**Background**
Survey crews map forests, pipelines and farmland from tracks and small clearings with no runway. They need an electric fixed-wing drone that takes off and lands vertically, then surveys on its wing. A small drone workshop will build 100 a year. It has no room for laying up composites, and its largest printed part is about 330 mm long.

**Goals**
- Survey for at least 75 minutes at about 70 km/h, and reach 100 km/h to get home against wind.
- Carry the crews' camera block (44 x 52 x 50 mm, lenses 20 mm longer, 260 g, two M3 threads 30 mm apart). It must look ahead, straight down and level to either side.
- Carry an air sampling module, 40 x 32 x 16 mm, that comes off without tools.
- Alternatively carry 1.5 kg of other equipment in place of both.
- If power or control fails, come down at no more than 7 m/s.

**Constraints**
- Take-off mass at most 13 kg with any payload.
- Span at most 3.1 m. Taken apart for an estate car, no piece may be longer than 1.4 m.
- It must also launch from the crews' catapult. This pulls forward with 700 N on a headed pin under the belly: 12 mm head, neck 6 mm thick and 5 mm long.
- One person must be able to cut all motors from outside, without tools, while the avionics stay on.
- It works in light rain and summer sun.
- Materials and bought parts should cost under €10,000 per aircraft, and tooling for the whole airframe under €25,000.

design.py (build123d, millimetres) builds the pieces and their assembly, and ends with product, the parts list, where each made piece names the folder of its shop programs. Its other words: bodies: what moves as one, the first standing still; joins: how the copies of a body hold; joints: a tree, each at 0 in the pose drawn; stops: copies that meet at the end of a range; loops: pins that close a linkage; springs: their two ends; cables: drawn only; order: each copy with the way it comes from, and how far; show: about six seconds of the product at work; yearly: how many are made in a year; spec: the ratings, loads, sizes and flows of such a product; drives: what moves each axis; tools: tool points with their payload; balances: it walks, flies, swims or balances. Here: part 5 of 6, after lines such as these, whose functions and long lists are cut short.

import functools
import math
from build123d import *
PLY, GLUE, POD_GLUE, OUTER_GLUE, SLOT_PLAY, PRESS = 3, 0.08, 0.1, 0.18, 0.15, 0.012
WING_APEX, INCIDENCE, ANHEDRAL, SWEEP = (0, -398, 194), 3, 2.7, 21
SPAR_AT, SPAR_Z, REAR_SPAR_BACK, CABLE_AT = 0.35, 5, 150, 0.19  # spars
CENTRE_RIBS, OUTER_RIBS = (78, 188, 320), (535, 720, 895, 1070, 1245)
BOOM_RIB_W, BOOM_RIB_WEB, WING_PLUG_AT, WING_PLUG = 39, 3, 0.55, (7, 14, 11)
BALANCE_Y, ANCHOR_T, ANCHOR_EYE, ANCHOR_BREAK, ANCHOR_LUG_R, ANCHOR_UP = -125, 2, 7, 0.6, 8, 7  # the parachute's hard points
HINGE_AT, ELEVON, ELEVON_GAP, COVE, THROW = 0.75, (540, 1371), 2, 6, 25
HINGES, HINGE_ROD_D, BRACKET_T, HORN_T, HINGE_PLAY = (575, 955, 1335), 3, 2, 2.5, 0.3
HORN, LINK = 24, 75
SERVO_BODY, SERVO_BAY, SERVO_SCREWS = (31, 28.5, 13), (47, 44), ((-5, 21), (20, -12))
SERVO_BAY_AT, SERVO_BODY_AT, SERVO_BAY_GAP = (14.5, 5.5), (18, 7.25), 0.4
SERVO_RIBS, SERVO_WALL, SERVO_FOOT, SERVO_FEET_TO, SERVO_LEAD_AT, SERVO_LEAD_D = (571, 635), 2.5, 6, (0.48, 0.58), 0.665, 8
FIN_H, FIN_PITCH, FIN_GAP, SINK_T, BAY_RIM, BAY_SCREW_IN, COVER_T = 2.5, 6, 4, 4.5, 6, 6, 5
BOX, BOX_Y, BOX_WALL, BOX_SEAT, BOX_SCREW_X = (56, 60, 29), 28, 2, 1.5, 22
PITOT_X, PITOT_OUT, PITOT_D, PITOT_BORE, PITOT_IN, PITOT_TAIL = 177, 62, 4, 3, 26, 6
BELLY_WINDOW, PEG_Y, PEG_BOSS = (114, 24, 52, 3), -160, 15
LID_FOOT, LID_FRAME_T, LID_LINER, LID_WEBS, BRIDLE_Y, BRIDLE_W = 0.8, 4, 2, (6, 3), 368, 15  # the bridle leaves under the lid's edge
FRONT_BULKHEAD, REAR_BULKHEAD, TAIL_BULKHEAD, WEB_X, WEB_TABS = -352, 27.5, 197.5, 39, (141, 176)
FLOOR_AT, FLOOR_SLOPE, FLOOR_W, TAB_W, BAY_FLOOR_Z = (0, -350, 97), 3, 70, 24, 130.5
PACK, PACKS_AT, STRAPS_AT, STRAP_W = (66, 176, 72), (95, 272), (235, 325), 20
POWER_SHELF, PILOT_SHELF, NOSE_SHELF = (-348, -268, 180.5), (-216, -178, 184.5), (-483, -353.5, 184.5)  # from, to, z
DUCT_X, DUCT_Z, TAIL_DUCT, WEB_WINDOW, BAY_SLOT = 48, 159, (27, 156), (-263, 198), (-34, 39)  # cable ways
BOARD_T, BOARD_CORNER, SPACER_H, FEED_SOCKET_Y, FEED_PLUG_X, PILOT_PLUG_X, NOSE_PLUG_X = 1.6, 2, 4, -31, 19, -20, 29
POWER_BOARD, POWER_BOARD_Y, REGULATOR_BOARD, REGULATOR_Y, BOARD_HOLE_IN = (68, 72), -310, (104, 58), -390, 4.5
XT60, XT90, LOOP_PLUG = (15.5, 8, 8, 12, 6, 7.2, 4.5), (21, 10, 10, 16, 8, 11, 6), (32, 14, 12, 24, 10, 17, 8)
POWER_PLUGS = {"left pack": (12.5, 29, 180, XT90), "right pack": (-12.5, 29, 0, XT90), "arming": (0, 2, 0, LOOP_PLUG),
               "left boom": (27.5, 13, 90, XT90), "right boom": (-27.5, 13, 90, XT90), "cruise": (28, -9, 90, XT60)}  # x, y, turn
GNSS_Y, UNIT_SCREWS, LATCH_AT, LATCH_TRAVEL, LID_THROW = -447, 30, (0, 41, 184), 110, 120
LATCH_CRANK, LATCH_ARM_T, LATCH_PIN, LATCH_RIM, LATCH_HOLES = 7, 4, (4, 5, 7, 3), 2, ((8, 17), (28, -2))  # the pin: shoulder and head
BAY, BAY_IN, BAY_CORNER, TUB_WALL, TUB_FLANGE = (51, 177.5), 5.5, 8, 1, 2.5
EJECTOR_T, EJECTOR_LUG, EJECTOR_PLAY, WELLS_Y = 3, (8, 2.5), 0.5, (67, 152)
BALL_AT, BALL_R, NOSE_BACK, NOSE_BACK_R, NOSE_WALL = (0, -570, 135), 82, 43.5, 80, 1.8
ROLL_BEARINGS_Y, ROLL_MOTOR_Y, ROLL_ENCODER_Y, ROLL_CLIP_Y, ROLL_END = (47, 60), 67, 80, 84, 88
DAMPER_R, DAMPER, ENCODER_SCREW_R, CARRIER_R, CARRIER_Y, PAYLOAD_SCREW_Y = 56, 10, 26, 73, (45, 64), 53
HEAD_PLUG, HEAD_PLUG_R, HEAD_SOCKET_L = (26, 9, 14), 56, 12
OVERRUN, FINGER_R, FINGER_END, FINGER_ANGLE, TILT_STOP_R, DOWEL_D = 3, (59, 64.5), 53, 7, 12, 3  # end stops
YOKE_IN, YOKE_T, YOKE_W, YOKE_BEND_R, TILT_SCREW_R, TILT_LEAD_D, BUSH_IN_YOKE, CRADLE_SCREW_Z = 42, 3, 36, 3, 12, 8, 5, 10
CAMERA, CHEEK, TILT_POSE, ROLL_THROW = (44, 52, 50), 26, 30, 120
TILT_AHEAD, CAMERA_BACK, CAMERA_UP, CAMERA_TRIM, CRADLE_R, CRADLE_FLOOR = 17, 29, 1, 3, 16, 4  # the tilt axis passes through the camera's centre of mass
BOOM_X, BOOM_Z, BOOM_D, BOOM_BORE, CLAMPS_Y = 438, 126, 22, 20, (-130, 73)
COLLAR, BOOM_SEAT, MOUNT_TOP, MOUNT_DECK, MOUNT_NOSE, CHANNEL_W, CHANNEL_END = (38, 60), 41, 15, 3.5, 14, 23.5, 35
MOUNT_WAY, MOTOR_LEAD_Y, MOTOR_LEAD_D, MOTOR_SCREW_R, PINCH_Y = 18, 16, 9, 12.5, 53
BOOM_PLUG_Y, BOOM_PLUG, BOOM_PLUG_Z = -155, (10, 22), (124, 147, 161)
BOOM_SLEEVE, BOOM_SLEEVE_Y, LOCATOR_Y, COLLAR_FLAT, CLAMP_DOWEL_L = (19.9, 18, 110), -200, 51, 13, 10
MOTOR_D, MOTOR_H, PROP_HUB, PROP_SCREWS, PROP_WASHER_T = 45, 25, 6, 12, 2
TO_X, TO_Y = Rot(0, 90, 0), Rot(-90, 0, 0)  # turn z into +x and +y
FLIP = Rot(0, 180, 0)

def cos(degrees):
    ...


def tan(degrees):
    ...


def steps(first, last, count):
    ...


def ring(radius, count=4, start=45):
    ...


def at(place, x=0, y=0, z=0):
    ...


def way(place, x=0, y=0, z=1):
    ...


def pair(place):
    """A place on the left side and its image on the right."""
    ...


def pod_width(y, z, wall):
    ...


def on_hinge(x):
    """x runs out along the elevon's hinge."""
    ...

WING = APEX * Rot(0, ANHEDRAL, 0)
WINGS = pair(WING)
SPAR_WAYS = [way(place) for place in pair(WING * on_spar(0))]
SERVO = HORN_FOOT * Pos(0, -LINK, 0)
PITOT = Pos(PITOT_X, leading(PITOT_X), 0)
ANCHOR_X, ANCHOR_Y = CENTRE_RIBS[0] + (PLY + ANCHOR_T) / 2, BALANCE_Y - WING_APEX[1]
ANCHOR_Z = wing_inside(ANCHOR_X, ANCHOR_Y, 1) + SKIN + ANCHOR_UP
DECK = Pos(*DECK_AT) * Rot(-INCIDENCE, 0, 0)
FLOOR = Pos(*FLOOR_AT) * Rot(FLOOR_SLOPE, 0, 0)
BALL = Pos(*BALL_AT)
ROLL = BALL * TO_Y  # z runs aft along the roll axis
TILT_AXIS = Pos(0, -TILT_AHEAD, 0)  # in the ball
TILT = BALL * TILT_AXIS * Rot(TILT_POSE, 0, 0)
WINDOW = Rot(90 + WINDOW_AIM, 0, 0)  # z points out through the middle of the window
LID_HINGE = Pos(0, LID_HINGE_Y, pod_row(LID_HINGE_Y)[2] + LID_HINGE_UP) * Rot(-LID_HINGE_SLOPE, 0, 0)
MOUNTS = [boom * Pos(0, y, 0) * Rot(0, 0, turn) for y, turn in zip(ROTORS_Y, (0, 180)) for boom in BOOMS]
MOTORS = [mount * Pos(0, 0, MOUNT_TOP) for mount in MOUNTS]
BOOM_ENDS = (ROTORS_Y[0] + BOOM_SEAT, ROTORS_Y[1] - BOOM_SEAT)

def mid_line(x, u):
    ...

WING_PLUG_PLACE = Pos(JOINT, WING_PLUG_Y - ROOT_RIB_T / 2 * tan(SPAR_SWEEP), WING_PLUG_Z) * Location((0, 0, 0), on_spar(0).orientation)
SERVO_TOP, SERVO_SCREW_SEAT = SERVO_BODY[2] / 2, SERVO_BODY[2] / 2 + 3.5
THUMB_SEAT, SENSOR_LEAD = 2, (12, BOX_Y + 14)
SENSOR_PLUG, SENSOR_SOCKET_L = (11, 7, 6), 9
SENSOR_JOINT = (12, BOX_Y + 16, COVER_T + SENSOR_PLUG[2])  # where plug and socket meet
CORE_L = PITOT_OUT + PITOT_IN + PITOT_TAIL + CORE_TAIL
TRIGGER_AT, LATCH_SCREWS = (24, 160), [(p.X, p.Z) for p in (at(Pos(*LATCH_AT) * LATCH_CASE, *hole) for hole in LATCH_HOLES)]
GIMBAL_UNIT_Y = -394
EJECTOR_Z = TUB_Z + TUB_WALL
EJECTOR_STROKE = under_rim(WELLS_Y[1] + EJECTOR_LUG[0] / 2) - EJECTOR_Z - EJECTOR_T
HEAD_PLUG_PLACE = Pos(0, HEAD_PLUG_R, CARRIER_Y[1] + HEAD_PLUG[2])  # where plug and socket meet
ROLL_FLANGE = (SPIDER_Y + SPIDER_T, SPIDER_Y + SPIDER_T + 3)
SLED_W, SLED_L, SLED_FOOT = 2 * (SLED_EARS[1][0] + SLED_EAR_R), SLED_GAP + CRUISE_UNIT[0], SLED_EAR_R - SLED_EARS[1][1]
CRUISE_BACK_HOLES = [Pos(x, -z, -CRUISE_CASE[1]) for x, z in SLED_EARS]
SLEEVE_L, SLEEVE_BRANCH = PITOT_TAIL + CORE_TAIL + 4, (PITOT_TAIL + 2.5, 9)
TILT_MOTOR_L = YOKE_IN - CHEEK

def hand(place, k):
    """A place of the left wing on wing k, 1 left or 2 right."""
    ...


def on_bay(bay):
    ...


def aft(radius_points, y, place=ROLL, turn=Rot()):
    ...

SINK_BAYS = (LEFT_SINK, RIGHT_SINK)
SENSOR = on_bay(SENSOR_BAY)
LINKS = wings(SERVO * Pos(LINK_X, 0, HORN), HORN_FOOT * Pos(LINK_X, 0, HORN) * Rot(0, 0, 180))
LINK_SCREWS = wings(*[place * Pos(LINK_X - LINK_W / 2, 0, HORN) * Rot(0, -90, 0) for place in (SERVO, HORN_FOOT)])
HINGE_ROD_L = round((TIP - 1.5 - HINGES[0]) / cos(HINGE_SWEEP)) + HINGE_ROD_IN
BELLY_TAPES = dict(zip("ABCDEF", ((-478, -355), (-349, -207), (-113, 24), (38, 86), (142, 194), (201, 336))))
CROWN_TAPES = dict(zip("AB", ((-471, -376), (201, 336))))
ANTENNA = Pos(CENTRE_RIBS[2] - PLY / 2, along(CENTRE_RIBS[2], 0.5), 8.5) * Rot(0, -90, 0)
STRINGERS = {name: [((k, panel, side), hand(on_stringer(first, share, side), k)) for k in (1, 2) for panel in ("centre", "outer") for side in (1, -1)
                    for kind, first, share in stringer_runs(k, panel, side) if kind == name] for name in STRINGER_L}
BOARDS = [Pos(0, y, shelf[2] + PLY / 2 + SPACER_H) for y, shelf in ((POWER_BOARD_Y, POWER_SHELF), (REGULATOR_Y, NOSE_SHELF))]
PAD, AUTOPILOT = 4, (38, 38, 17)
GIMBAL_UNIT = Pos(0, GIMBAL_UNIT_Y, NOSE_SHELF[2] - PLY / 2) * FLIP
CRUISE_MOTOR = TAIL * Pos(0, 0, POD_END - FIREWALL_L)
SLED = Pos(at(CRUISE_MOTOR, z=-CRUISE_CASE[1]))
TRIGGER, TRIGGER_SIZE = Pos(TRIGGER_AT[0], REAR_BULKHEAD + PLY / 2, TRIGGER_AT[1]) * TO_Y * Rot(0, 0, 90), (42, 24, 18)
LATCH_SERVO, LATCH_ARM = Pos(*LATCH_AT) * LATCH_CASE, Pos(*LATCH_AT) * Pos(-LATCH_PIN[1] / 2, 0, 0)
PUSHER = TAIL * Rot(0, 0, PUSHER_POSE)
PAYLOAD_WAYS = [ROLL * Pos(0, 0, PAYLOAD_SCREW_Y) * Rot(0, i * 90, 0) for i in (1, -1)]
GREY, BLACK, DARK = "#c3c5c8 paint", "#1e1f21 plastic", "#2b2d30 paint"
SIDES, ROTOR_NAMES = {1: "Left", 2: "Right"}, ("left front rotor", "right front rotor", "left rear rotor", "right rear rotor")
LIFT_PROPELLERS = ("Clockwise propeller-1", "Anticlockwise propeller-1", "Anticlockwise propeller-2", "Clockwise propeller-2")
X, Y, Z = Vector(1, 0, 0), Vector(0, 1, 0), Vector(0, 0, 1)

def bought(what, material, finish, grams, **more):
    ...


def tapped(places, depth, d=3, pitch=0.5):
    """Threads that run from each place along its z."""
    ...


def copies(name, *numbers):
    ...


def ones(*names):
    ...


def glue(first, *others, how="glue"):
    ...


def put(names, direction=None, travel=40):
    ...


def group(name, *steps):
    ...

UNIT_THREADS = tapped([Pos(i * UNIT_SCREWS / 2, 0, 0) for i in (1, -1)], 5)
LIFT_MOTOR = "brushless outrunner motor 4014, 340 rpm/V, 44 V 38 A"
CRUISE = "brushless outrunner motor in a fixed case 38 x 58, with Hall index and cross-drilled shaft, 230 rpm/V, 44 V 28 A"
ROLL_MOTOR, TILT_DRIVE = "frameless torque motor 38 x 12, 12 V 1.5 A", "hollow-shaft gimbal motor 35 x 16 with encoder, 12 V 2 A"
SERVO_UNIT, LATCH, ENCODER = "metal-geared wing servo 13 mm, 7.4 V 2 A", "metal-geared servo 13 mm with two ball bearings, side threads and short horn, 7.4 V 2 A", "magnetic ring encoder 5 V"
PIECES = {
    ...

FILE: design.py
    "Parachute": bought("parachute 4 m2 with slider, in its bag, with pilot chute", "fabric", "#d9541e fabric", 280),
    "Parachute trigger": bought("parachute trigger with its own inertial sensor, backup cell, five throttle cut-outs and a servo output, 7.4 V 2 A", "ABS", BLACK, 26,
                                threads=UNIT_THREADS),
    "Cruise controller": bought("brushless motor controller 12S 40 A with brake, propeller parking and bullet plugs", "aluminium", DARK, 53, threads=UNIT_THREADS),
    "Lift controller": bought("in-tube brushless motor controller 12S 40 A with bullet plugs", "aluminium", DARK, 35),
    "Lift stator": bought(LIFT_MOTOR, "steel", DARK, 105, threads=tapped(aft(ring(MOTOR_SCREW_R), 0, Pos()), 5)),
    "Lift rotor": bought(LIFT_MOTOR, "steel", "#55585c paint", 66, threads=tapped(aft(ring(PROP_SCREWS / 2, 2, 0), MOTOR_H, Pos(), FLIP), 5.5)),
    "Cruise stator": bought(CRUISE, "steel", DARK, 145, threads=tapped(aft(ring(MOTOR_SCREW_R), 0, Pos(), FLIP), 6) + tapped(CRUISE_BACK_HOLES, 5)),
    "Cruise rotor": bought(CRUISE, "steel", "#55585c paint", 75),
    "Clockwise propeller": bought("carbon propeller 15 x 5, clockwise", "carbon fibre", BLACK, 24),
    "Anticlockwise propeller": bought("carbon propeller 15 x 5, anticlockwise", "carbon fibre", BLACK, 24),
    "Pusher propeller": bought("carbon propeller 13 x 12", "carbon fibre", BLACK, 30),
    "Servo": bought(SERVO_UNIT, "aluminium", "#8a2630 paint", 24),
    "Servo arm": bought(SERVO_UNIT, "aluminium", "aluminium", 2, threads=tapped([Pos(-HORN_T / 2, 0, HORN) * TO_X], HORN_T, 2, 0.4)),
    "Latch servo": bought(LATCH, "aluminium", "#8a2630 paint", 26, threads=tapped(aft(LATCH_HOLES, SERVO_TOP, Pos(), FLIP), 5)),
    "Latch arm": bought(LATCH, "aluminium", "aluminium", 1.5, threads=tapped([Pos(-LATCH_ARM_T, 0, LATCH_CRANK) * TO_X], LATCH_ARM_T)),
    "Latch pin": bought("shoulder screw 4 x 5, M3", "stainless steel", "stainless steel", 1.5,
                        threads=[{"male": True, "d": 3, "pitch": 0.5, "from": [0, 0, 0], "to": [0, 0, -LATCH_ARM_T]}]),
    "Roll stator": bought(ROLL_MOTOR, "steel", "copper", 42),
    "Roll rotor": bought(ROLL_MOTOR, "steel", "blackened steel", 18),
    "Encoder reader": bought(ENCODER, "FR4", "#1f6b3a plastic", 5),
    "Encoder ring": bought(ENCODER, "steel", "blackened steel", 7),
    "Tilt stator": bought(TILT_DRIVE, "steel", DARK, 34, threads=tapped(aft(ring(TILT_SCREW_R), 0, Pos()), 4.5)),
    "Tilt rotor": bought(TILT_DRIVE, "steel", DARK, 24, threads=tapped(aft(ring(CRADLE_SCREW_Z, 2, 0), TILT_MOTOR_L, Pos(), FLIP), 4.8)),
}


def centre_ribs(k):
    return [f"Centre rib A-{k}", f"Bridle anchor-{k}", f"Centre rib B-{k}", f"Centre rib C-{k}", f"{SIDES[k]} boom rib-1"]


def outer_ribs(k):
    return [f"Root rib-{k}"] + [f"Outer rib {rib}-{k}" for rib in "ABCDE"]


def elevon_ribs(k):
    return [f"Elevon {rib}-{k}" for rib in ("rib C", "rib D", "rib A", "rib E", "horn", "rib B", "root cap", "tip cap")]


def elevon_skins(k):
    """Top, then bottom."""
    return [f"Elevon skin A-{k}", f"Elevon skin B-{k}"][::1 if k == 1 else -1]


def skins(k, panel):
    return [f"{SIDES[k]} {panel} {face} skin-1" for face in ("top", "bottom")]


def stringers(k, panel, side):
    """The copies under one skin, each with the way from it to that skin."""
    return {f"Stringer {kind}-{n}": way(place, 0, 1, 0) for kind, rows in STRINGERS.items() for n, (skin, place) in enumerate(rows, 1) if skin == (k, panel, side)}


def tapes(k, panel):
    if panel == "elevon":
        return [f"Elevon tape {bay}-{k}" for bay in "AB"]
    return [f"{SIDES[k]} {panel} tape-1"] + ["Left root tape-1"] * (k == 1 and panel == "centre")


POD_TAPES = ones(*[f"Belly tape {k}" for k in BELLY_TAPES], *[f"Crown tape {k}" for k in CROWN_TAPES])


def wing_joins(k):
    joins = [[*skins(k, "centre"), "glue"], [*skins(k, "outer"), "glue"], [*elevon_skins(k), "glue"]]
    for panel, ribs in (("centre", centre_ribs(k)), ("outer", [*outer_ribs(k), f"Tip rib-{k}", f"Elevon spar-{k}"])):
        joins += [join for skin, side in zip(skins(k, panel), (1, -1)) for join in glue(skin, *ribs, *tapes(k, panel), *stringers(k, panel, side))]
    return joins + [
        *glue(f"Centre spar-{k}", "Centre joiner-1", *centre_ribs(k)),
        *glue(f"Rear tube-{k}", f"Side web-{k}", f"Tube socket-{k}", *centre_ribs(k)),
        *glue(f"Centre rib A-{k}", f"Bridle anchor-{k}"),
        *glue(f"{SIDES[k]} boom rib-1", f"Boom socket-{k}", f"Wing socket-{k}"),
        *glue(f"Centre rib C-{k}", f"Antenna-{k}"),
        *glue(f"{SIDES[k]} sink frame-1", skins(k, "centre")[1]),
        *glue(f"Outer joiner-{k}", f"Spar bush-{k}", *outer_ribs(k)[:3]),
        *glue(f"Tip spar-{k}", f"Spar bush-{k}", *outer_ribs(k)[3:]),
        *glue(f"Alignment pin-{k}", *outer_ribs(k)[:2]),
        *glue(f"Root rib-{k}", f"Wing plug-{k}"),
        *glue(f"Elevon spar-{k}", *copies("Hinge bracket", k, k + 2, k + 4), *outer_ribs(k)[2:]),
        *glue(f"{SIDES[k]} servo frame-1", *skins(k, "outer"), f"Outer joiner-{k}", f"Elevon spar-{k}"),
        *[join for skin in elevon_skins(k) for join in glue(skin, *elevon_ribs(k), *tapes(k, "elevon"))],
        *glue(f"Guide tube-{k}", *elevon_ribs(k)[:2]),
        *glue(f"Guide tube-{k + 2}", *elevon_ribs(k)[2:4]),
        # A dab of silicone holds the hinge rod; with the winglet off it is drawn out, and the elevon lifts away
        *glue(f"Tip rib-{k}", f"Hinge rod-{k}"),
        *glue(f"{SIDES[k]} servo cover-1", f"Servo pad-{k}"),
        # The controllers lie in thermal silicone; one is changed by drawing it out of the boom's end and unplugging it
        *glue(f"Boom-{k}", f"Boom sleeve-{k}", f"Boom plug-{k}", *copies("Lift controller", k, k + 2)),
        *glue(f"Boom-{k}", *copies("Boom clamp", k, k + 2), *copies("Motor mount", k, k + 2), how="clamp"),
        *[[f"Boom clamp-{n}", f"Clamp dowel-{n}", "press"] for n in (k, k + 2)],
        *glue(f"Side web-{k}", *ones("Centre joiner", "Front bulkhead", "Rear bulkhead", "Power shelf", "Autopilot shelf", "Deck rim"),
              f"Tube socket-{k}", *copies("Pack hoop", 1, 2)),
        # The belly window lies in a bead of silicone, which is cut to change the rangefinder
        *glue(f"{SIDES[k]} pod shell-1", *ones("Front bulkhead", "Rear bulkhead", "Tail bulkhead", "Deck rim", "Rim dam", "Bay floor", "Shelf hanger",
                                                "Nose frame", "Tail ring", "Belly doubler", "Belly window", "Hinge base"), *POD_TAPES),
    ]


POWER_PAIRS = [("Pack", 1), ("Pack", 2), ("Arming", 1), ("Power", 1), ("Power", 2), ("Cruise", 1)]
POWER_SOCKETS = [f"{name} socket-{k}" for name, k in POWER_PAIRS]
JOINS = [
    *wing_joins(1), *wing_joins(2),
    *glue("Left pod shell-1", "Right pod shell-1", "Air scoop-1"),
    *glue("Battery floor-1", *ones("Front bulkhead", "Rear bulkhead", "Peg block", "Peg socket")),
    *glue("Peg block-1", "Peg socket-1", "Belly doubler-1"),
    *glue("Bay floor-1", *ones("Rear bulkhead", "Tail bulkhead", "Parachute tub")),
    *glue("Front bulkhead-1", "Front stop-1"),
    *glue("Rear bulkhead-1", "Battery stop-1", "Latch bracket-1"),
    *glue("Nose shelf-1", *copies("Board nut", 5, 6, 7, 8)),
    *glue("Power shelf-1", *copies("Board nut", 1, 2, 3, 4)),
    *glue("Deck rim-1", "Rim dam-1", "Parachute tub-1", *copies("Hatch nut", 1, 2, 3, 4)),
    *glue("Front hatch frame-1", "Rear hatch frame-1", "Main hatch-1", "Hatch gasket-1"),
    *glue("Rear hatch frame-1", "Main hatch-1", "Hatch gasket-1"),
    *glue("Lid frame-1", "Parachute lid-1", "Lid tab-1"),
    *glue("Parachute lid-1", "Hinge leaf-1"),
    *glue("Autopilot-1", *copies("Gel pad", 1, 2, 3, 4)),
    *glue("Autopilot shelf-1", *copies("Gel pad", 1, 2, 3, 4)),
    *glue("Power board-1", *POWER_SOCKETS, how="solder"),
    *glue("Main hatch-1", "Key collar-1"),
    *glue("Key collar-1", "Arming key-1", how="snap"),
    *glue("Arming key-1", "Arming plug-1", "Key gasket-1"),
    # Plugs hold by their sprung contacts and pull out by hand
    *[[f"{name} socket-{k}", f"{name} plug-{k}", "press"] for name, k in POWER_PAIRS],
    # The straps shut by hook and loop
    *glue("Battery floor-1", *copies("Battery strap", 1, 2), how="tie"),
    *glue("Battery pack-2", *copies("Battery strap", 1, 2), how="tie"),
    *glue("Parachute-1", "Ejector plate-1", how="rests"),
    *glue("Hinge base-1", "Lid pin-1"),
    # The inserts are knurled and melted in
    *glue("Shelf hanger-1", *copies("Hanger insert", 1, 2), how="press"),
    *glue("Pitot block-1", "Pitot insert-1", how="press"),
    *glue("Payload carrier-1", *copies("Carrier insert", 1, 2), how="press"),
    *glue("Nose housing-1", *copies("Nose insert", 1, 2, 3, 4), how="press"),
    *glue("Sensor frame-1", *copies("Sensor insert", 1, 2, 3, 4), how="press"),
    *glue("Nose housing-1", "Camera window-1"),
    *glue("Payload carrier-1", "Head plug-1"),
    *glue("Nose frame-1", "Head socket-1"),
    *glue("Roll housing-1", "Roll stator-1"),
    *glue("Roll housing-1", *copies("Roll bearing outer", 1, 2), how="press"),
    *glue("Roll shaft-1", *copies("Roll bearing inner", 1, 2), how="press"),
    *glue("Roll shaft-1", "Roll rotor-1", "Encoder ring-1"),
    *glue("Yoke-1", "Tilt bearing outer-1", "Stop pin-1", how="press"),
    *glue("Propeller driver-1", "Driver pin-1", how="press"),
    *glue("Tilt pin-1", "Tilt bearing inner-1", how="press"),
    *glue("Tilt pin-1", "Camera cradle-1"),
    *glue("Roll shaft-1", "Cable liner-1"),
    *glue("Yoke-1", "Cable bush-1"),
    *glue("Pitot probe-1", "Pitot collar-1", "Pitot bush-1"),
    *glue("Pitot bush-1", "Pitot core-1"),
    *glue("Pitot block-1", "Hose sleeve-1"),
    *glue("Hose sleeve-1", "Pitot probe-1", "Pitot core-1", how="press"),
    *glue("Left centre bottom skin-1", "Pitot block-1"),
    *glue("Left centre top skin-1", "Pitot block-1"),
    *glue("Right centre bottom skin-1", "Sensor frame-1"),
    *glue("Left heat sink-1", "Radio modem-1", "Left sink gasket-1"),
    *glue("Right heat sink-1", "Video transmitter-1", "Right sink gasket-1"),
    *glue("Sensor cover-1", "Sensor gasket-1", "Sensor plug-1"),
    *glue("Sensor frame-1", "Sensor socket-1"),
    *glue("Sensor cover-1", "Sensor grommet-1", how="press"),
    *glue("Sensor box-1", "Air sensor-1"),
]

BODIES = {
    "airframe": [],
    **{name: [f"Lift rotor-{k}", LIFT_PROPELLERS[k - 1], f"Propeller washer-{k}", *copies("Propeller screw", 2 * k - 1, 2 * k)] for k, name in enumerate(ROTOR_NAMES, 1)},
    "pusher": [*ones("Cruise rotor", "Propeller driver", "Driver pin", "Pusher propeller", "Spinner"), *copies("Spinner screw", 1, 2)],
    "nose": [*ones("Roll shaft", "Roll rotor", "Encoder ring", "Roll clip", "Back plate", "Yoke", "Cable liner", "Cable bush", "Nose housing", "Camera window", "Tilt stator", "Tilt bearing outer", "Stop pin"),
             *copies("Roll bearing inner", 1, 2), *[f"{name}-{k}" for name in ("Hub screw", "Nose insert", "Nose screw", "Tilt screw") for k in (1, 2, 3, 4)]],
    "camera": [*ones("Tilt rotor", "Camera cradle", "Camera", "Tilt bearing inner", "Tilt pin"), *copies("Cradle screw", 1, 2), *copies("Camera screw", 1, 2)],
    "lid": ones("Parachute lid", "Lid frame", "Lid tab", "Hinge leaf"),
    "latch pin": ones("Latch arm", "Latch pin"),
    "ejector": ones("Ejector plate", "Parachute"),
}


def hinge(name, on, moves, point, axis, **more):
    return {"name": name, "type": "hinge", "on": on, "moves": moves, "at": point, "axis": axis, **more}


ROLL_RANGE, TILT_RANGE = [-ROLL_THROW - OVERRUN, ROLL_THROW + OVERRUN], [-TILT_POSE - OVERRUN, 90 - TILT_POSE + OVERRUN]
JOINTS = [
    *[hinge(name, "airframe", name, at(motor, z=10), Z) for name, motor in zip(ROTOR_NAMES, MOTORS)],
    hinge("pusher", "airframe", "pusher", at(CRUISE_MOTOR, z=-15), Y),
    hinge("camera roll", "airframe", "nose", at(ROLL, z=ROLL_BEARINGS_Y[1]), Y, range=ROLL_RANGE),
    hinge("camera tilt", "nose", "camera", at(TILT), X, range=TILT_RANGE),
    hinge("latch", "airframe", "latch pin", at(LATCH_SERVO, SERVO_BODY_AT[0] / 3), X, range=[0, LATCH_TRAVEL]),
    hinge("parachute lid", "airframe", "lid", at(LID_HINGE), -X, range=[0, LID_THROW], after={"latch": LATCH_TRAVEL}, holds_by=["Latch pin-1", "Lid tab-1"]),
    {"name": "ejector", "type": "slide", "on": "airframe", "moves": "ejector", "at": (0, sum(WELLS_Y) / 2, EJECTOR_Z), "axis": Z, "range": [0, EJECTOR_STROKE],
     "after": {"latch": LATCH_TRAVEL, "parachute lid": LID_THROW}, "holds_by": ["Parachute-1", "Lid frame-1"]},
]
# Torque is current over speed constant: 38 A at 340 rpm/V gives 1.07 N m, 28 A at 230 rpm/V gives 1.16 N m.
# The four lift rotors share the weight almost evenly in the hover. Each gives 58 N at 11600 rpm (1.05 N m), which takes 37 V.
# The pusher gives 8 N at 72 km/h (6000 rpm, 0.36 N m) and 15 N at 110 km/h (8500 rpm, 0.67 N m).
DRIVES = [
    *[{"joint": name, "by": [f"Lift stator-{k}", f"Lift rotor-{k}"], "rated": 0.7, "peak": 1.05, "speed": 11600 * 6} for k, name in enumerate(ROTOR_NAMES, 1)],
    {"joint": "pusher", "by": ["Cruise stator-1", "Cruise rotor-1"], "rated": 0.7, "peak": 1.1, "speed": 8700 * 6},
    {"joint": "camera roll", "by": ["Roll stator-1", "Roll rotor-1"], "rated": 0.12, "peak": 0.3, "speed": 120},
    {"joint": "camera tilt", "by": ["Tilt stator-1", "Tilt rotor-1"], "rated": 0.1, "peak": 0.18, "speed": 120},
    {"joint": "latch", "by": ["Latch servo-1", "Latch arm-1"], "rated": 0.3, "peak": 0.76, "speed": 500},
]
LOOPS = []
for k, side in SIDES.items():
    arm, rod, elevon = (f"{side.lower()} {body}" for body in ("servo", "pushrod", "elevon"))
    axis = way(hand(SERVO, k), 1, 0, 0)
    BODIES[arm] = [f"Servo arm-{k}", f"Link screw-{k}", f"Link ball-{k}"]
    BODIES[rod] = [f"Pushrod-{k}", *copies("Ball link", k, k + 2), *copies("Lock nut", k, k + 2)]
    BODIES[elevon] = [*elevon_skins(k), *elevon_ribs(k), *tapes(k, "elevon"), *copies("Guide tube", k, k + 2), f"Link screw-{k + 2}", f"Link ball-{k + 2}"]
    JOINTS += [hinge(arm, "airframe", arm, at(hand(SERVO, k)), axis, range=[-THROW, THROW]),
               hinge(rod, arm, rod, at(LINKS[k - 1]), axis, range=[-THROW, THROW]),
               hinge(elevon, "airframe", elevon, at(hand(on_hinge(HINGES[1]), k)), axis, range=[-THROW, THROW])]
    LOOPS.append({"between": [rod, elevon], "at": at(LINKS[k + 1]), "axis": axis})
    DRIVES.append({"joint": arm, "by": [f"Servo-{k}", f"Servo arm-{k}"], "rated": 0.3, "peak": 0.76, "speed": 500})


def pod_order():
    deck, floor = way(DECK), way(FLOOR)
    return [
        put("Centre joiner-1"),
        *[put(f"Side web-{k}", SPAR_WAYS[k - 1], 110) for k in SIDES],
        *[put(f"Tube socket-{k}", X * (3 - 2 * k), 10) for k in SIDES],
        put(copies("Pack hoop", 1, 2), -floor, 50), put("Power shelf-1", Z), put("Autopilot shelf-1", Z),
        put(copies("Board nut", 1, 2, 3, 4), -Z, 10),
        put("Front bulkhead-1", -Y, 10),
        put("Battery floor-1", way(FLOOR, 0, 1, 0), 10),
        put("Rear bulkhead-1", Y, 10), put("Bay floor-1", Y, 10), put("Tail bulkhead-1", Y, 10), put("Battery stop-1", -Y, 10), put("Front stop-1", Y, 10),
        put("Peg block-1", -floor), put("Belly doubler-1", -Z, 20), put("Peg socket-1", -Z, 25),
        put("Rangefinder-1", -Z), put(copies("Unit screw", 5, 6), Z, 10),
        put("Parachute trigger-1", Y, 20), put(copies("Unit screw", 9, 10), -Y, 10),
        group("power board", put("Power board-1"), put(POWER_SOCKETS, Z)),
        put(copies("Board spacer", 1, 2, 3, 4), Z), put("@power board", Z), put(copies("Board screw", 1, 2, 3, 4), Z), put([*copies("Power plug", 1, 2), "Cruise plug-1"], Z),
        put(copies("Gel pad", 1, 2, 3, 4), Z), put("Autopilot-1", Z),
        put("Latch bracket-1", Y), put("Parachute tub-1", Z, 90), put(copies("Ejector spring", 1, 2), Z, 90), put("Ejector plate-1", Z, 80),
        group("rim", put("Deck rim-1"), put(copies("Hatch nut", 1, 2, 3, 4), -deck, 10), put("Rim dam-1", deck)), put("@rim", deck),
        put("Left pod shell-1", X, 140),
        group("hanger", put("Shelf hanger-1"), put(copies("Hanger insert", 1, 2), -Z, 10)),
        group("mouth", put("Nose frame-1"), put("Head socket-1", Y, 15)),
        put("@mouth", -X, 170), put("@hanger", -X, 60), put("Tail ring-1", -X, 60), put(POD_TAPES, -X, 40),
        put("Right pod shell-1", -X, 140), put("Air scoop-1", X, 20),
        group("cruise drive", put("Firewall-1"), put(ones("Cruise stator", "Cruise rotor"), -Y), put(copies("Firewall screw", 1, 2, 3, 4), Y, 20),
              put("Controller sled-1", -Y, 10), put(copies("Sled screw", 1, 2), -Y, 10), put("Cruise controller-1", Z, 20), put(copies("Unit screw", 7, 8), -Z, 10)),
        put("@cruise drive", Y, 125), put("Tail screw-1", X, 10), put("Tail screw-2", -X, 10),
        group("nose tray", put("Nose shelf-1"), put(copies("Board nut", 5, 6, 7, 8), -Z, 10),
              put("Navigation receiver-1", Z), put(copies("Unit screw", 1, 2), -Z, 10), put("Gimbal controller-1", -Z), put(copies("Unit screw", 3, 4), Z, 10),
              put(copies("Board spacer", 5, 6, 7, 8), Z), put("Regulator board-1", Z), put(copies("Board screw", 5, 6, 7, 8), Z)),
        {"put": ["@nose tray"], "path": [-Y * (PLY + 1), Z * (BALL_AT[2] - NOSE_SHELF[2]), -Y * 190]}, put(copies("Shelf screw", 1, 2), -Z, 12),
        put("Belly window-1", -Z, 10), put("Launch peg-1", -Z, 15),
    ]


def wing_order(k):
    side, out, up = SIDES[k], SPAR_WAYS[k - 1], way(WINGS[k - 1])
    span, inboard = way(WING * TO_X) if k == 1 else way(pair(WING * TO_X)[1]), way(LINK_SCREWS[k - 1])
    rod, behind = way(hand(on_hinge(HINGES[0]) * TO_X, k)), way(hand(SERVO, k), 0, 1, 0)
    sink = way(on_bay(SINK_BAYS[k - 1]))
    notch = lambda panel: [put(name, outward, 10) for face in (1, -1) for name, outward in stringers(k, panel, face).items()]
    fittings = {1: [group("pitot block", put("Pitot block-1"), put("Pitot insert-1", -up, 12), put("Hose sleeve-1", way(WING, 0, 1, 0), 10)), put("@pitot block", up)],
                2: [put("Sensor frame-1", up), put(copies("Sensor insert", 1, 2, 3, 4), -way(SENSOR), 12), put("Sensor socket-1", way(SENSOR), 20)]}[k]
    return [
        group(f"{side} centre frame", put(f"Centre spar-{k}"), *[put(rib, out, 440) for rib in centre_ribs(k)], put(f"Rear tube-{k}", -out, 440),
              put(f"Boom socket-{k}", -Z), put(f"Wing socket-{k}", out, 15), put(f"Antenna-{k}", -span, 10), *notch("centre")),
        group(f"{side} centre wing", put(skins(k, "centre")[1]), put(tapes(k, "centre"), up), put(f"{side} sink frame-1", up), *fittings, put(f"@{side} centre frame", up, 60), put(skins(k, "centre")[0], up, 60)),
        put(f"@{side} centre wing", out, 120),
        group(f"{side} radio", put(f"{side} heat sink-1"), put(("Radio modem-1", "Video transmitter-1")[k - 1], sink), put(f"{side} sink gasket-1", sink)),
        put(f"@{side} radio", -sink), put(copies("Sink screw", *range(4 * k - 3, 4 * k + 1)), -sink, 12),
        group(f"{side} elevon spar", put(f"Elevon spar-{k}"), put(copies("Hinge bracket", k, k + 2, k + 4), -behind, 25)),
        group(f"{side} outer frame", put(f"Outer joiner-{k}"), *[put(rib, out, 300) for rib in outer_ribs(k)[:3]], put(f"Spar bush-{k}", out, 60), put(f"Tip spar-{k}", out, 80),
              *[put(rib, out, 400) for rib in outer_ribs(k)[3:]], put(f"Alignment pin-{k}", -out, 110), put(f"Wing plug-{k}", -out, 15),
              put(f"{side} servo frame-1", way(WING, 0, 1, 0), 20), put(f"@{side} elevon spar", way(WING, 0, 1, 0), 10), *notch("outer")),
        *[group(f"{side} hinge guide {n}", put(f"Guide tube-{n}"), put(inner, -rod, 10), put(outer, rod, 10))
          for n, (inner, outer) in ((k, elevon_ribs(k)[:2]), (k + 2, elevon_ribs(k)[2:4]))],
        group(f"{side} elevon", put(elevon_skins(k)[1]), put(tapes(k, "elevon"), up), *[put(f"@{side} hinge guide {n}", up) for n in (k, k + 2)],
              put(elevon_ribs(k)[4:], up), put(elevon_skins(k)[0], up)),
        group(f"{side} linkage", put(f"Pushrod-{k}"),
              *[put(names, end, 10) for n, end in ((k, -behind), (k + 2, behind)) for names in (f"Lock nut-{n}", [f"Ball link-{n}", f"Link ball-{n}"])]),
        group(f"{side} servo cover", put(f"{side} servo cover-1"), put(f"Servo pad-{k}", -up, 10)),
        group(f"{side} outer wing", put(skins(k, "outer")[1]), put(tapes(k, "outer"), up), put(f"@{side} outer frame", up, 50),
              put(f"Tip rib-{k}", up), put(skins(k, "outer")[0], up, 50),
              {"put": [f"@{side} elevon"], "path": [behind * 5, up * 40]}, put(f"Hinge rod-{k}", rod, HINGE_ROD_L + 5),
              put([f"Servo-{k}", f"Servo arm-{k}"], up), put(f"@{side} servo cover", up), put(copies("Cover screw", k, k + 2), up, 20),
              put(f"@{side} linkage", inboard, 10), put(copies("Link screw", k, k + 2), inboard, 12),
              put(f"Winglet-{k}", span, 10), put(copies("Winglet screw", k, k + 2), span, 10)),
        put(f"@{side} outer wing", out, 170), put(f"Lock screw-{k}", up, 20),
    ]


def boom_order(k):
    """The plug's leads hang out of both ends of the tube until the controllers are plugged on."""
    reach = BOOM_SLEEVE_Y + BOOM_SLEEVE[2] - BOOM_ENDS[0] + 10
    steps, ends = [put(f"Boom-{k}"), put(f"Boom sleeve-{k}", -Y, reach)], ((k, -Y), (k + 2, Y))
    for n, end in ends:
        steps += [put(f"Boom clamp-{n}", end, reach), put(f"Clamp dowel-{n}", Z, 15), put(f"Clamp screw-{n}", -Z, 15)]
    steps.append(put(f"Boom plug-{k}", Z))
    for n, end in ends:
        steps += [put(f"Lift controller-{n}", end, 90), put(f"Motor mount-{n}", end), put(f"Locating screw-{n}", Z, 10),
                  put(f"Collar screw-{n}", way(MOUNTS[n - 1], 1, 0, 0), 15), put([f"Lift stator-{n}", f"Lift rotor-{n}"], Z),
                  put(copies("Motor screw", *range(4 * n - 3, 4 * n + 1)), -Z)]
    return [group(f"{SIDES[k]} boom", *steps), put(f"@{SIDES[k]} boom", -Z), put(copies("Boom screw", 2 * k - 1, 2 * k, 2 * k + 3, 2 * k + 4), Z, 50)]


def head_order():
    four, ahead = (1, 2, 3, 4), way(TILT, 0, -1, 0)
    return [
        group("camera", put("Camera cradle-1"), put(ones("Tilt stator", "Tilt rotor"), X), put(copies("Cradle screw", 1, 2), -X, 12),
              put("Camera-1", ahead, 50), put(copies("Camera screw", 1, 2), -way(TILT), 12)),
        # The pin is pressed into the loose bearing, with the inner ring on a hollow anvil. The pair goes into the yoke by its outer ring,
        # while the pin slides into its glue in the cradle. A forked anvil backs the yoke's arm, then and for the stop pin
        group("tilt pivot", put(ones("Tilt bearing inner", "Tilt bearing outer")), put("Tilt pin-1", X, 10)),
        group("ball", put("Nose housing-1"), put(copies("Nose insert", *four), Y, 10), put("Camera window-1", way(WINDOW))),
        group("roll housing", put("Roll housing-1"), put("Roll spider-1", -Y), put(copies("Spider screw", *four), -Y, 10)),
        group("roll unit", put("Payload carrier-1"), put("Head plug-1", Y, 10), *[put(f"Carrier insert-{k}", way(PAYLOAD_WAYS[k - 1]), 10) for k in SIDES],
              put(copies("Rubber mount", *four), Y), put(copies("Mount screw", *four), -Y, 10), put("@roll housing", Y), put(copies("Spider screw", 5, 6, 7, 8), Y, 10),
              put(["Roll bearing inner-1", "Roll bearing outer-1"], -Y), put(["Roll bearing inner-2", "Roll bearing outer-2"], Y)),
        group("head", put("Roll shaft-1"), put("Back plate-1", -Y), put("Yoke-1", -Y), put(copies("Hub screw", *four), -Y, 12), put("@camera", -Y, 70),
              put(copies("Tilt screw", *four), X, 10), put("Cable bush-1", X, 10),
              put("@tilt pivot", -X, 25), put("Stop pin-1", -X, 10),
              put("@ball", -Y, 130), put(copies("Nose screw", *four), Y, 10), put("@roll unit", Y, 50), put(ones("Roll stator", "Roll rotor"), Y),
              put(ones("Encoder reader", "Encoder ring"), Y), put(copies("Encoder screw", 1, 2), Y, 10), put("Roll clip-1", -X, 20), put("Cable liner-1", Y, 60)),
        put("@head", -Y, 60), *[put(f"Payload screw-{k}", way(PAYLOAD_WAYS[k - 1]), 15) for k in SIDES],
    ]


def final_order():
    deck, sensor = way(DECK), way(SENSOR)
    return [
        group("pitot", put("Pitot probe-1"), put("Pitot collar-1", way(WING, 0, 1, 0), 45), put("Pitot bush-1", way(WING, 0, -1, 0), 10),
              put("Pitot core-1", way(WING, 0, -1, 0), CORE_L)),
        put("@pitot", way(WING, 0, -1, 0), 50),
        put("Pitot screw-1", -way(WING), 15),
        group("sensor", put("Sensor box-1"), put("Air sensor-1", sensor), put("Sensor cover-1", sensor), put(copies("Box screw", 1, 2, 3), sensor, 15),
              put(ones("Sensor gasket", "Sensor grommet"), sensor, 10), put("Sensor plug-1", sensor, 15)),
        put("@sensor", -sensor), put(copies("Wing screw", 1, 2, 3, 4), -sensor, 15),
        put("Parachute-1", Z, 100),
        group("latch", put(ones("Latch servo", "Latch arm")), put("Latch pin-1", X, 10)),
        group("lid", put("Lid frame-1"), put("Lid tab-1", way(DECK, 0, 1, 0), 10), put("Parachute lid-1", deck), put("@latch", -Y, 30)),
        put("@lid", deck, 70), {"put": copies("Latch screw", 1, 2), "path": [-Y * 40, Z * 70]},
        group("lid hinge", put("Hinge base-1"), put("Lid spring-1", way(LID_HINGE, 0, -1, 0), 25), put("Hinge leaf-1", way(LID_HINGE, 0, -1, 0), 25), put("Lid pin-1", -X, 45)),
        put("@lid hinge", way(LID_HINGE), 20),
        {"put": ["Battery pack-1"], "path": [way(FLOOR, 0, PACKS_AT[1] - PACKS_AT[0], 0), way(FLOOR, 0, 0, 140)]},
        put("Battery pack-2", way(FLOOR), 140),
        {"put": copies("Battery strap", 1, 2), "in_place": "threaded"}, put(copies("Pack plug", 1, 2), Z),
        group("hatch", put("Main hatch-1"), put("Front hatch frame-1", -deck), put("Rear hatch frame-1", -deck), put("Hatch gasket-1", -deck), put("Key collar-1", Z)),
        put("@hatch", deck), put(copies("Hatch screw", 1, 2, 3, 4), deck),
        put("Propeller driver-1", Y), put("Driver pin-1", way(PUSHER, 0, 1, 0), 22), put("Pusher propeller-1", Y), put("Spinner-1", Y),
        put(copies("Spinner screw", 1, 2), Y),
        put(list(LIFT_PROPELLERS), Z), put(copies("Propeller washer", 1, 2, 3, 4), Z), put(copies("Propeller screw", *range(1, 9)), Z),
        group("arming key", put("Arming key-1"), put("Key gasket-1", -Z), put("Arming plug-1", -Z)), put("@arming key", Z, 60),
    ]


RED, NEGATIVE, SIGNAL, LOOM = "#b3261e rubber", "black rubber", "#e8e6df rubber", "#3a3c40 rubber"


def cable(d, finish, corners, bodies=("airframe",)):
    """Straight runs between corners, which are rounded. bodies: one for each corner; the last holds for the rest."""
    points = [Vector(corner) for corner in corners]
    legs = [b - a for a, b in zip(points, points[1:])]
    turns = [0, *(tan(a.get_angle(b) / 2) for a, b in zip(legs, legs[1:])), 0]
    body = lambda k: bodies[min(k, len(bodies) - 1)]
    through = [[body(0), points[0], legs[0].normalized()]]
    for k in range(1, len(legs)):
        radius = min(4 * d, *(0.95 * legs[n].length / (turns[n] + turns[n + 1]) for n in (k - 1, k)))
        for leg, sign in ((legs[k - 1], -1), (legs[k], 1)):
            through.append([body(k), points[k] + leg.normalized() * (sign * radius * turns[k]), leg.normalized()])
    return {"d": d, "finish": finish, "through": [*through, [body(len(legs)), points[-1], legs[-1].normalized()]]}


def moved(corners, shift):
    return [Vector(corner) + shift for corner in corners]


def twin(d, corners, apart):
    return [cable(d, RED, moved(corners, apart / 2)), cable(d, NEGATIVE, moved(corners, -apart / 2))]


def flex(corners, apart):
    """Supply, return and signal."""
    return [cable(1.3, finish, moved(corners, apart * i)) for i, finish in ((1, RED), (0, NEGATIVE), (-1, SIGNAL))]


def phases(corners, apart):
    return [cable(2.4, NEGATIVE, moved(corners, apart * i)) for i in (-1, 0, 1)]


def via(place, *corners):
    return [at(place, *corner) for corner in corners]


def image(corners):
    return [Vector(-corner.X, corner.Y, corner.Z) for corner in map(Vector, corners)]


def both(corners):
    return corners, image(corners)


def in_slot(x, share, back=0):
    """A point of the left wing's cable ways."""
    y, z = mid_line(x, share)
    return at(WING, x, y + back, z)


def front_way(back):
    return [in_slot(x, CABLE_AT, back) for x in CENTRE_RIBS[::2]]


def to_boom_socket(back, side=0):
    top = Vector(BOOM_X + side, BOOM_PLUG_Y + back, BOOM_PLUG_Z[2])
    return [top + (-40, -8, 14), top + Z * 14, top]


def over_joiner(x, y):
    """From the autopilot's front, low over the joiner, under the pack leads, and out through the side web."""
    z = WEB_WINDOW[1]
    return [(x, PILOT_FRONT, 204), (x, -240, 204), (x, y, z), (WEB_X + 5, y, z), (DUCT_X + 14, y, z - 6)]


def into_duct(y, z, x=DUCT_X):
    return [(AUTOPILOT[0] / 2, y, z), (x, y, z)]


def under_nose_shelf():
    """From a plug on the regulator board's front edge down through the shelf."""
    front = REGULATOR_Y - REGULATOR_BOARD[1] / 2
    return [(NOSE_PLUG_X, front, REGULATOR_LEADS), (NOSE_PLUG_X, front - 5, REGULATOR_LEADS), (36, front - 21, REGULATOR_LEADS), (37, front - 21, 175)]


def anchor_eye(*corners):
    return via(WING * Pos(ANCHOR_X, ANCHOR_Y, ANCHOR_Z), *corners)


def bridle_leg():
    """From the bag, out under the lid's edge, and along the pod's side to the link in the anchor's eye."""
    beside = lambda y, z, off: Vector(pod_width(y, z, -off), y, z)
    gap, strip = at(DECK, 0, BRIDLE_Y, LID_FOOT / 2), at(DECK, 0, BRIDLE_Y - 8, -7)
    run = [beside(y, strip.Z + (strip.Y - y) * tan(INCIDENCE), 0.8) for y in steps(strip.Y, BALANCE_Y + 55, 7)]
    return [beside(gap.Y, gap.Z, 0) - X * (BAY_IN + 1.5), beside(gap.Y, gap.Z, 1.8), *run, *anchor_eye((0, 24, -2))]


def service_loop(x, y, z):
    """Slack under the nose tray, so that its plugs are reached outside the pod's mouth; it ends in the duct's window at z."""
    return [(x, y, 132), (x, y - 55, 126), (x, y - 55, 102), (x, -372, 106), (x, -372, z), (DUCT_X, FRONT_BULKHEAD - 6, z)]


def to_head_plug(x, back):
    return via(ROLL, (x, HEAD_PLUG_R - 15, back), (x, HEAD_PLUG_R - 15, CARRIER_Y[1] + 9), (x, HEAD_PLUG_R - HEAD_PLUG[1] / 2, CARRIER_Y[1] + 9))

def to_cruise_motor(x):
    """From the controller's front back over it to the motor's fixed case."""
    return via(SLED, (x, -SLED_L, 0.5), (x, -SLED_L - 10, 0.5), (x, -SLED_L - 10, 16), (x, 0, 16))


def pack_top(y):
    return FLOOR_AT[2] + (y - FLOOR_AT[1]) * tan(FLOOR_SLOPE) + PACK[2] / cos(FLOOR_SLOPE)


def pack_leads(y):
    """They lie on top of all fixed lines, so that they lift out with their pack."""
    x, plug_y = POWER_PLUGS["left pack"][0], POWER_BOARD_Y + POWER_PLUGS["left pack"][1] + XT90[1] / 2
    return [(x, plug_y, PACK_LEADS), (x, plug_y + 8, PACK_LEADS), (26.5, -240, PACK_LEADS), (26.5, y, PACK_LEADS), (26.5, y, pack_top(y))]


def from_power_plug(name):
    x, y, _, kind = POWER_PLUGS[name]
    return Vector(x + kind[1] / 2, POWER_BOARD_Y + y, POWER_LEADS)


def to_cruise_controller(z, *loop):
    """Beside the tub and through the tail bulkhead. The loop pays out 130 mm, which brings the controller's plugs out of the tail."""
    return [(DUCT_X, BAY[0] + 25, z), (DUCT_X - 4, 130, z), (DUCT_X - 13, BAY[1], z), (TAIL_DUCT[0], TAIL_BULKHEAD - 5, z), (TAIL_DUCT[0] - 1, TAIL_BULKHEAD + 8, z),
            *via(SLED, *loop, (10, -SLED_L - 24, 3), (10, -SLED_L, 3))]


def boom_throttle(z):
    """From behind the rear bulkhead forward through the left duct, under the spar, and out to the boom's socket."""
    return [(DUCT_X - 2, 36, z), (DUCT_X - 2, 10, 162), (DUCT_X + 1.5, -178, 163), (DUCT_X - 2, -235, 163), (DUCT_X + 5, -281, 180), (DUCT_X + 12, -281, 189), *front_way(10), *to_boom_socket(6)]


PILOT_FRONT, POWER_LEADS, PACK_LEADS, REGULATOR_LEADS = PILOT_SHELF[0], 203, 209, at(BOARDS[1], z=BOARD_T + 3.5).Z
TRIGGER_LEFT, TRIGGER_RIGHT = (TRIGGER_AT[0] + i * TRIGGER_SIZE[1] / 2 for i in (1, -1))
REGULATOR_BACK, GIMBAL_LEADS = REGULATOR_Y + REGULATOR_BOARD[1] / 2, at(GIMBAL_UNIT, z=8).Z
MODEM, TRANSMITTER = (on_bay(bay) * Pos(0, 0, SINK_T + 5) for bay in SINK_BAYS)
BOOM_FEED = [from_power_plug("left boom"), from_power_plug("left boom") + X * 14, *front_way(-6), *to_boom_socket(-4)]
CRUISE_FEED = [from_power_plug("cruise"), from_power_plug("cruise") + X * 14, (DUCT_X, -296, 168), (DUCT_X, -262, 155),
               *to_cruise_controller(155, (14, -14, -16), (-10, -14, -16), (-12, -SLED_L - 24, -15))]
ROLL_BACK, FEED_SOCKET = ROLL_END + 16, at(BOARDS[0], 0, FEED_SOCKET_Y, BOARD_T + 3)
ANTENNA_FEED, LATCH_LEAD = ANTENNA * Pos(0, 0, 1.5), at(LATCH_SERVO, SERVO_BODY_AT[0], SERVO_BODY_AT[1] + SERVO_BODY[1] / 2)

# Supply rails
#   44.4 V, 51 A in the hover, 80 A in transition and 180 A with all five motors at their peak: two packs in parallel (100 A fuse and
#           90 A plug each) > shunt > 180 A arming plug > both booms (76 A at most, 80 A plugs) and, by a 40 A fuse, the cruise
#           controller. Pulling the arming key is the stop: it cuts all five motors and leaves the avionics on.
#   44.4 V, 1.6 A at most: shunt > 3 A flight fuse > three converters of the regulator board
#       5 V, 1.5 A of 3.5: autopilot > navigation receiver, rangefinder, air sensor
#       7.4 V, 4 A of 5, on two pins: autopilot's servo rail > both servos
#       12 V, 1.2 A of 3.5: autopilot > modem, and the charge of the parachute trigger's cell
#   44.4 V, 2 A at most: shunt > 3 A payload fuse > the fourth converter
#       12 V, 2.7 A and 5 A with both gimbal motors stalled, on two pins: gimbal controller > camera, both motors, video transmitter
#   7.4 V, 2 A at most: the parachute trigger's own cell > latch servo
# Drivers and inputs
#   Lift motors, 38 A each: the lift controller behind each mount, three phase wires; feed and throttle through the boom plug
#   Cruise motor, 28 A: cruise controller, three phase wires, and the index lead by which it parks the propeller level;
#           feed in the left duct, throttle in the right
#   All five throttles: autopilot outputs, through the parachute trigger
#   Servos: autopilot outputs, through the wing plugs
#   Roll motor and encoder: gimbal controller, through the head plug. Tilt motor, its encoder and the camera: the same, through the roll shaft
#   Latch servo: parachute trigger. It fires at the autopilot's word, and by itself in a tumble or when supply or autopilot fall silent in flight.
#           First it takes the throttles from the autopilot and holds them at brake; 0.5 s later it turns the latch
#   Battery meter (I2C, by way of the regulator board), navigation receiver, rangefinder, air sensor, modem and both pitot hoses: autopilot inputs
CABLES = [
    *twin(5, pack_leads(-183), -X * 5.6), *twin(5, image(pack_leads(-155)), X * 5.6),
    *[wire for feed in both(BOOM_FEED) for wire in twin(4, feed, Y * 5)],
    cable(2.5, LOOM, [(TRIGGER_LEFT, 36, 162), *boom_throttle(162)]), cable(2.5, LOOM, [(TRIGGER_RIGHT, 36, 158), *image(boom_throttle(158))]),
    *twin(3.3, CRUISE_FEED, Z * 4.6),
    cable(2, LOOM, [(TRIGGER_RIGHT, 45.5, 158), *image([(DUCT_X + 2, 45.5, 158), *to_cruise_controller(160, (19, -8, 10), (10, -8, 21), (10, -SLED_L - 24, 21))])]),
    *phases(to_cruise_motor(1), X * 2.7), cable(1.6, LOOM, to_cruise_motor(-4.2)),
    # Both leads behind the regulator board hang in a loop in the ducts, which pays out as the tray is drawn forward
    cable(3, LOOM, [FEED_SOCKET, FEED_SOCKET + Z * 19, *[(WEB_X + 5.5, y, z) for y, z in ((-326, 206), (-326, 160), (-318, 102), (-346, 102), (-333, 160), (-333, 196))],
                    (FEED_PLUG_X, -333, REGULATOR_LEADS), (FEED_PLUG_X, REGULATOR_BACK - 5, REGULATOR_LEADS)]),
    cable(3.5, LOOM, [(PILOT_PLUG_X, REGULATOR_BACK - 5, REGULATOR_LEADS), (PILOT_PLUG_X, -332, REGULATOR_LEADS),
                      *[(-WEB_X - 6, y, z) for y, z in ((-332, 196), (-332, 106), (-260, 110), (-260, WEB_WINDOW[1]))],
                      *image(over_joiner(13, -260)[2::-1])]),
    cable(2.5, LOOM, [*under_nose_shelf(), (39, -405, GIMBAL_LEADS), (28, -405, GIMBAL_LEADS)]),
    cable(2, LOOM, [(28, -382, GIMBAL_LEADS), (38, -382, GIMBAL_LEADS), *service_loop(38, -382, 152), (DUCT_X + 3, -340, 152), (DUCT_X + 7, -290, 150), (DUCT_X + 5, -199, 166),
                    *into_duct(-199, 199, DUCT_X + 5)[::-1]]),
    cable(2, LOOM, image([(22, GNSS_Y - 7, 194), (40, GNSS_Y - 7, 194), (42, GNSS_Y - 7, 172), (43, -386, 160), *service_loop(43, -386, 171), (DUCT_X + 2, -340, 171),
                          (DUCT_X + 5, -204, 170), *into_duct(-207, 203, DUCT_X + 5)[::-1]])),
    cable(3, LOOM, [*into_duct(-209, 201, DUCT_X + 9), (DUCT_X + 9, -209, 163), (DUCT_X + 4, -120, 162), (DUCT_X + 2, 42, 165), (TRIGGER_LEFT, 42, 165)]),
    *flex([*[(x, LATCH_LEAD.Y, z) for x, z in ((TRIGGER_RIGHT, 152), (-8, 152), (6, 136), (LATCH_LEAD.X, 136))], LATCH_LEAD], Y * 1.35),  # with slack for lifting the servo out
    *flex(image([*into_duct(-199, 199, DUCT_X - 3), (DUCT_X - 3, -170, 153), (DUCT_X - 1, BAY_SLOT[1] - 3, 153), (-BAY_SLOT[0], BAY_SLOT[1], 143),
                 (-BAY_SLOT[0], BAY_SLOT[1], 121), (22, 82, 121), (4, 86, 121), (4, BELLY_WINDOW[0] - 22, 121)]), Vector(0.9, 0.6, 0.9)),

    # The bridle is aramid tape 15 x 0.4, with a soft link at each end. Its stowed length in the bag and the tear strip that
    # holds it down are left out
    *[cable(0.4, "#c3c5c8 fabric", leg, ("ejector", "airframe")) for leg in both(bridle_leg())],
    *[cable(3, "#c3c5c8 fabric", link) for link in both(anchor_eye((-1.5, 24, -2), (-7, 10, 0), (-6, 0, 0), (6, 0, 0), (7, 10, 0), (1.5, 24, -2)))],

    # wings
    *[wire for lead in both([*into_duct(-204, 194, DUCT_X + 1), (DUCT_X + 1, -128, 180), *[in_slot(x, WING_PLUG_AT, 6) for x in CENTRE_RIBS[::2]],
                                               *via(WING * WING_PLUG_PLACE, (0, 0, -35), (0, 0, -WING_PLUG[2]))]) for wire in flex(lead, Z * 1.35)],
    *[wire for lead in both([*via(WING * WING_PLUG_PLACE, (0, 0, WING_PLUG[2]), (0, 0, 28)), in_slot(OUTER_RIBS[0], WING_PLUG_AT, 21),
                                               *[in_slot(SERVO_RIBS[0] + x, SERVO_LEAD_AT) for x in (-8, 8)], *via(WING * SERVO, (SERVO_BODY_AT[0], 44, 1), (SERVO_BODY_AT[0], SERVO_BODY_AT[1] + SERVO_BODY[1] / 2, 1))]) for wire in flex(lead, Z * 1.35)],
    cable(2.5, LOOM, [*over_joiner(12, -257), in_slot(CENTRE_RIBS[0], CABLE_AT, 22), *via(MODEM, (-38, 0, 1), (-24, 0, 0))]),
    cable(2, NEGATIVE, [*via(MODEM, (24, 8, 0), (34, 8, 1)), in_slot(CENTRE_RIBS[1], CABLE_AT, 16), *via(WING, (222, 205, -6), (225, 218, -11), (227, 232, -11), (234, 246, -6)), *via(WING * ANTENNA_FEED, (0, 0, 20), (0, 0, 0))]),
    cable(3, LOOM, [*image([(28, -394, GIMBAL_LEADS), (37, -394, GIMBAL_LEADS), *service_loop(37, -394, 156), (DUCT_X + 3, -340, 156), (DUCT_X + 8, -250, 158),
                            (DUCT_X + 7, -146, 177), *[in_slot(x, WING_PLUG_AT, -10) for x in CENTRE_RIBS[:2]]]), *via(TRANSMITTER, (47, -8, 1), (35, -8, 0))]),
    cable(2, NEGATIVE, [*via(TRANSMITTER, (-35, 0, 0), (-45, 0, 0)), *image(via(WING * ANTENNA_FEED, (0, 0, 11), (0, 0, 0)))]),
    cable(2, LOOM, [*image([*into_duct(-208, 197, DUCT_X + 5), (DUCT_X + 5, -154, 183), in_slot(CENTRE_RIBS[0], WING_PLUG_AT, -19)]),
                    *via(SENSOR * Pos(*SENSOR_JOINT), (0, 0, SENSOR_SOCKET_L + 10), (0, 0, SENSOR_SOCKET_L))]),
    cable(2, LOOM, via(SENSOR, (*SENSOR_LEAD, COVER_T), (*SENSOR_LEAD, BOX_SEAT - BOX[2] + BOX_WALL + 16))),
    cable(3, "#cfd6d8 rubber", [*over_joiner(6, -263), in_slot(CENTRE_RIBS[0], CABLE_AT, 14) - Z * 7, *via(WING, (125, 112, 3)), *via(WING * PITOT, (0, PITOT_IN + 27, 1), (0, PITOT_IN + SLEEVE_L, 0))]),
    cable(3, "#cfd6d8 rubber", [*over_joiner(0, -269), in_slot(CENTRE_RIBS[0], CABLE_AT, 4) - Z * 9, *via(WING, (125, 100, 2)),
                                *via(WING * PITOT * Pos(0, PITOT_IN + SLEEVE_BRANCH[0], 0), (-26, 0, 0), (-SLEEVE_BRANCH[1], 0, 0))]),

    # camera head
    cable(4, LOOM, [*via(ROLL * HEAD_PLUG_PLACE, (0, 0, HEAD_SOCKET_L), (0, -1, 35)), (0, -400, 96), (0, -400, 130), (0, -445, 138), (0, -445, GIMBAL_LEADS), (0, GIMBAL_UNIT_Y - 22, GIMBAL_LEADS)]),
    cable(2, LOOM, [*via(ROLL, (0, 17, ROLL_FLANGE[1]), (0, 17, ROLL_END + 4)), *to_head_plug(9, ROLL_END + 4)]),
    cable(1.6, LOOM, [*via(ROLL, (0, -18, ROLL_FLANGE[1] + 3), (0, -18, ROLL_END + 6), (-22, -6, ROLL_END + 6)), *to_head_plug(-9, ROLL_END + 6)]),
    cable(1.8, LOOM, [*to_head_plug(2, ROLL_BACK)[::-1], *via(BALL, (1.5, ROLL_BACK, 0), (1.5, ROLL_END - 20, 0.5), (1.5, 30.5, 0), (23, 30.5, 0), (39, 27, 0), (39.5, 17.5 - TILT_AHEAD, 0))],
          ("airframe",) * 4 + ("nose",)),
    cable(2, NEGATIVE, [*to_head_plug(-2, ROLL_BACK)[::-1], *via(BALL, (-1.5, ROLL_BACK, 0), (-1.5, ROLL_END - 20, 0.5), (-1.5, 31, 0), (-1.5, 31, 27), (34, 31, 26)),
                        *via(BALL * TILT_AXIS, (58, 8, 25), (58, 0, 0), (CAMERA[0] / 2, 0, 0))], ("airframe",) * 4 + ("nose",) * 6 + ("camera",)),
]
for mount in MOUNTS:
    ahead = 1 if mount.position.Y < 0 else -1
    face = abs(BOOM_PLUG_Y - ahead * (BOOM_PLUG[1] / 2 - 1) - mount.position.Y)
    feed, across = via(mount, (0, face, 1), (0, COLLAR[1] + 60, 1)), way(mount, 1, 0, 0)
    CABLES += [*twin(3.3, feed, across * 6), cable(1.6, LOOM, moved(feed, Z * 2.8)),
               *phases(via(mount, (0, COLLAR[1] + 10, 0), (0, MOTOR_LEAD_Y, 0), (0, MOTOR_LEAD_Y, MOUNT_TOP)), across * 2.5)]


def rotors(turns):
    return {name: turns * 360 * spin for name, spin in zip(ROTOR_NAMES, (-1, 1, 1, -1))}
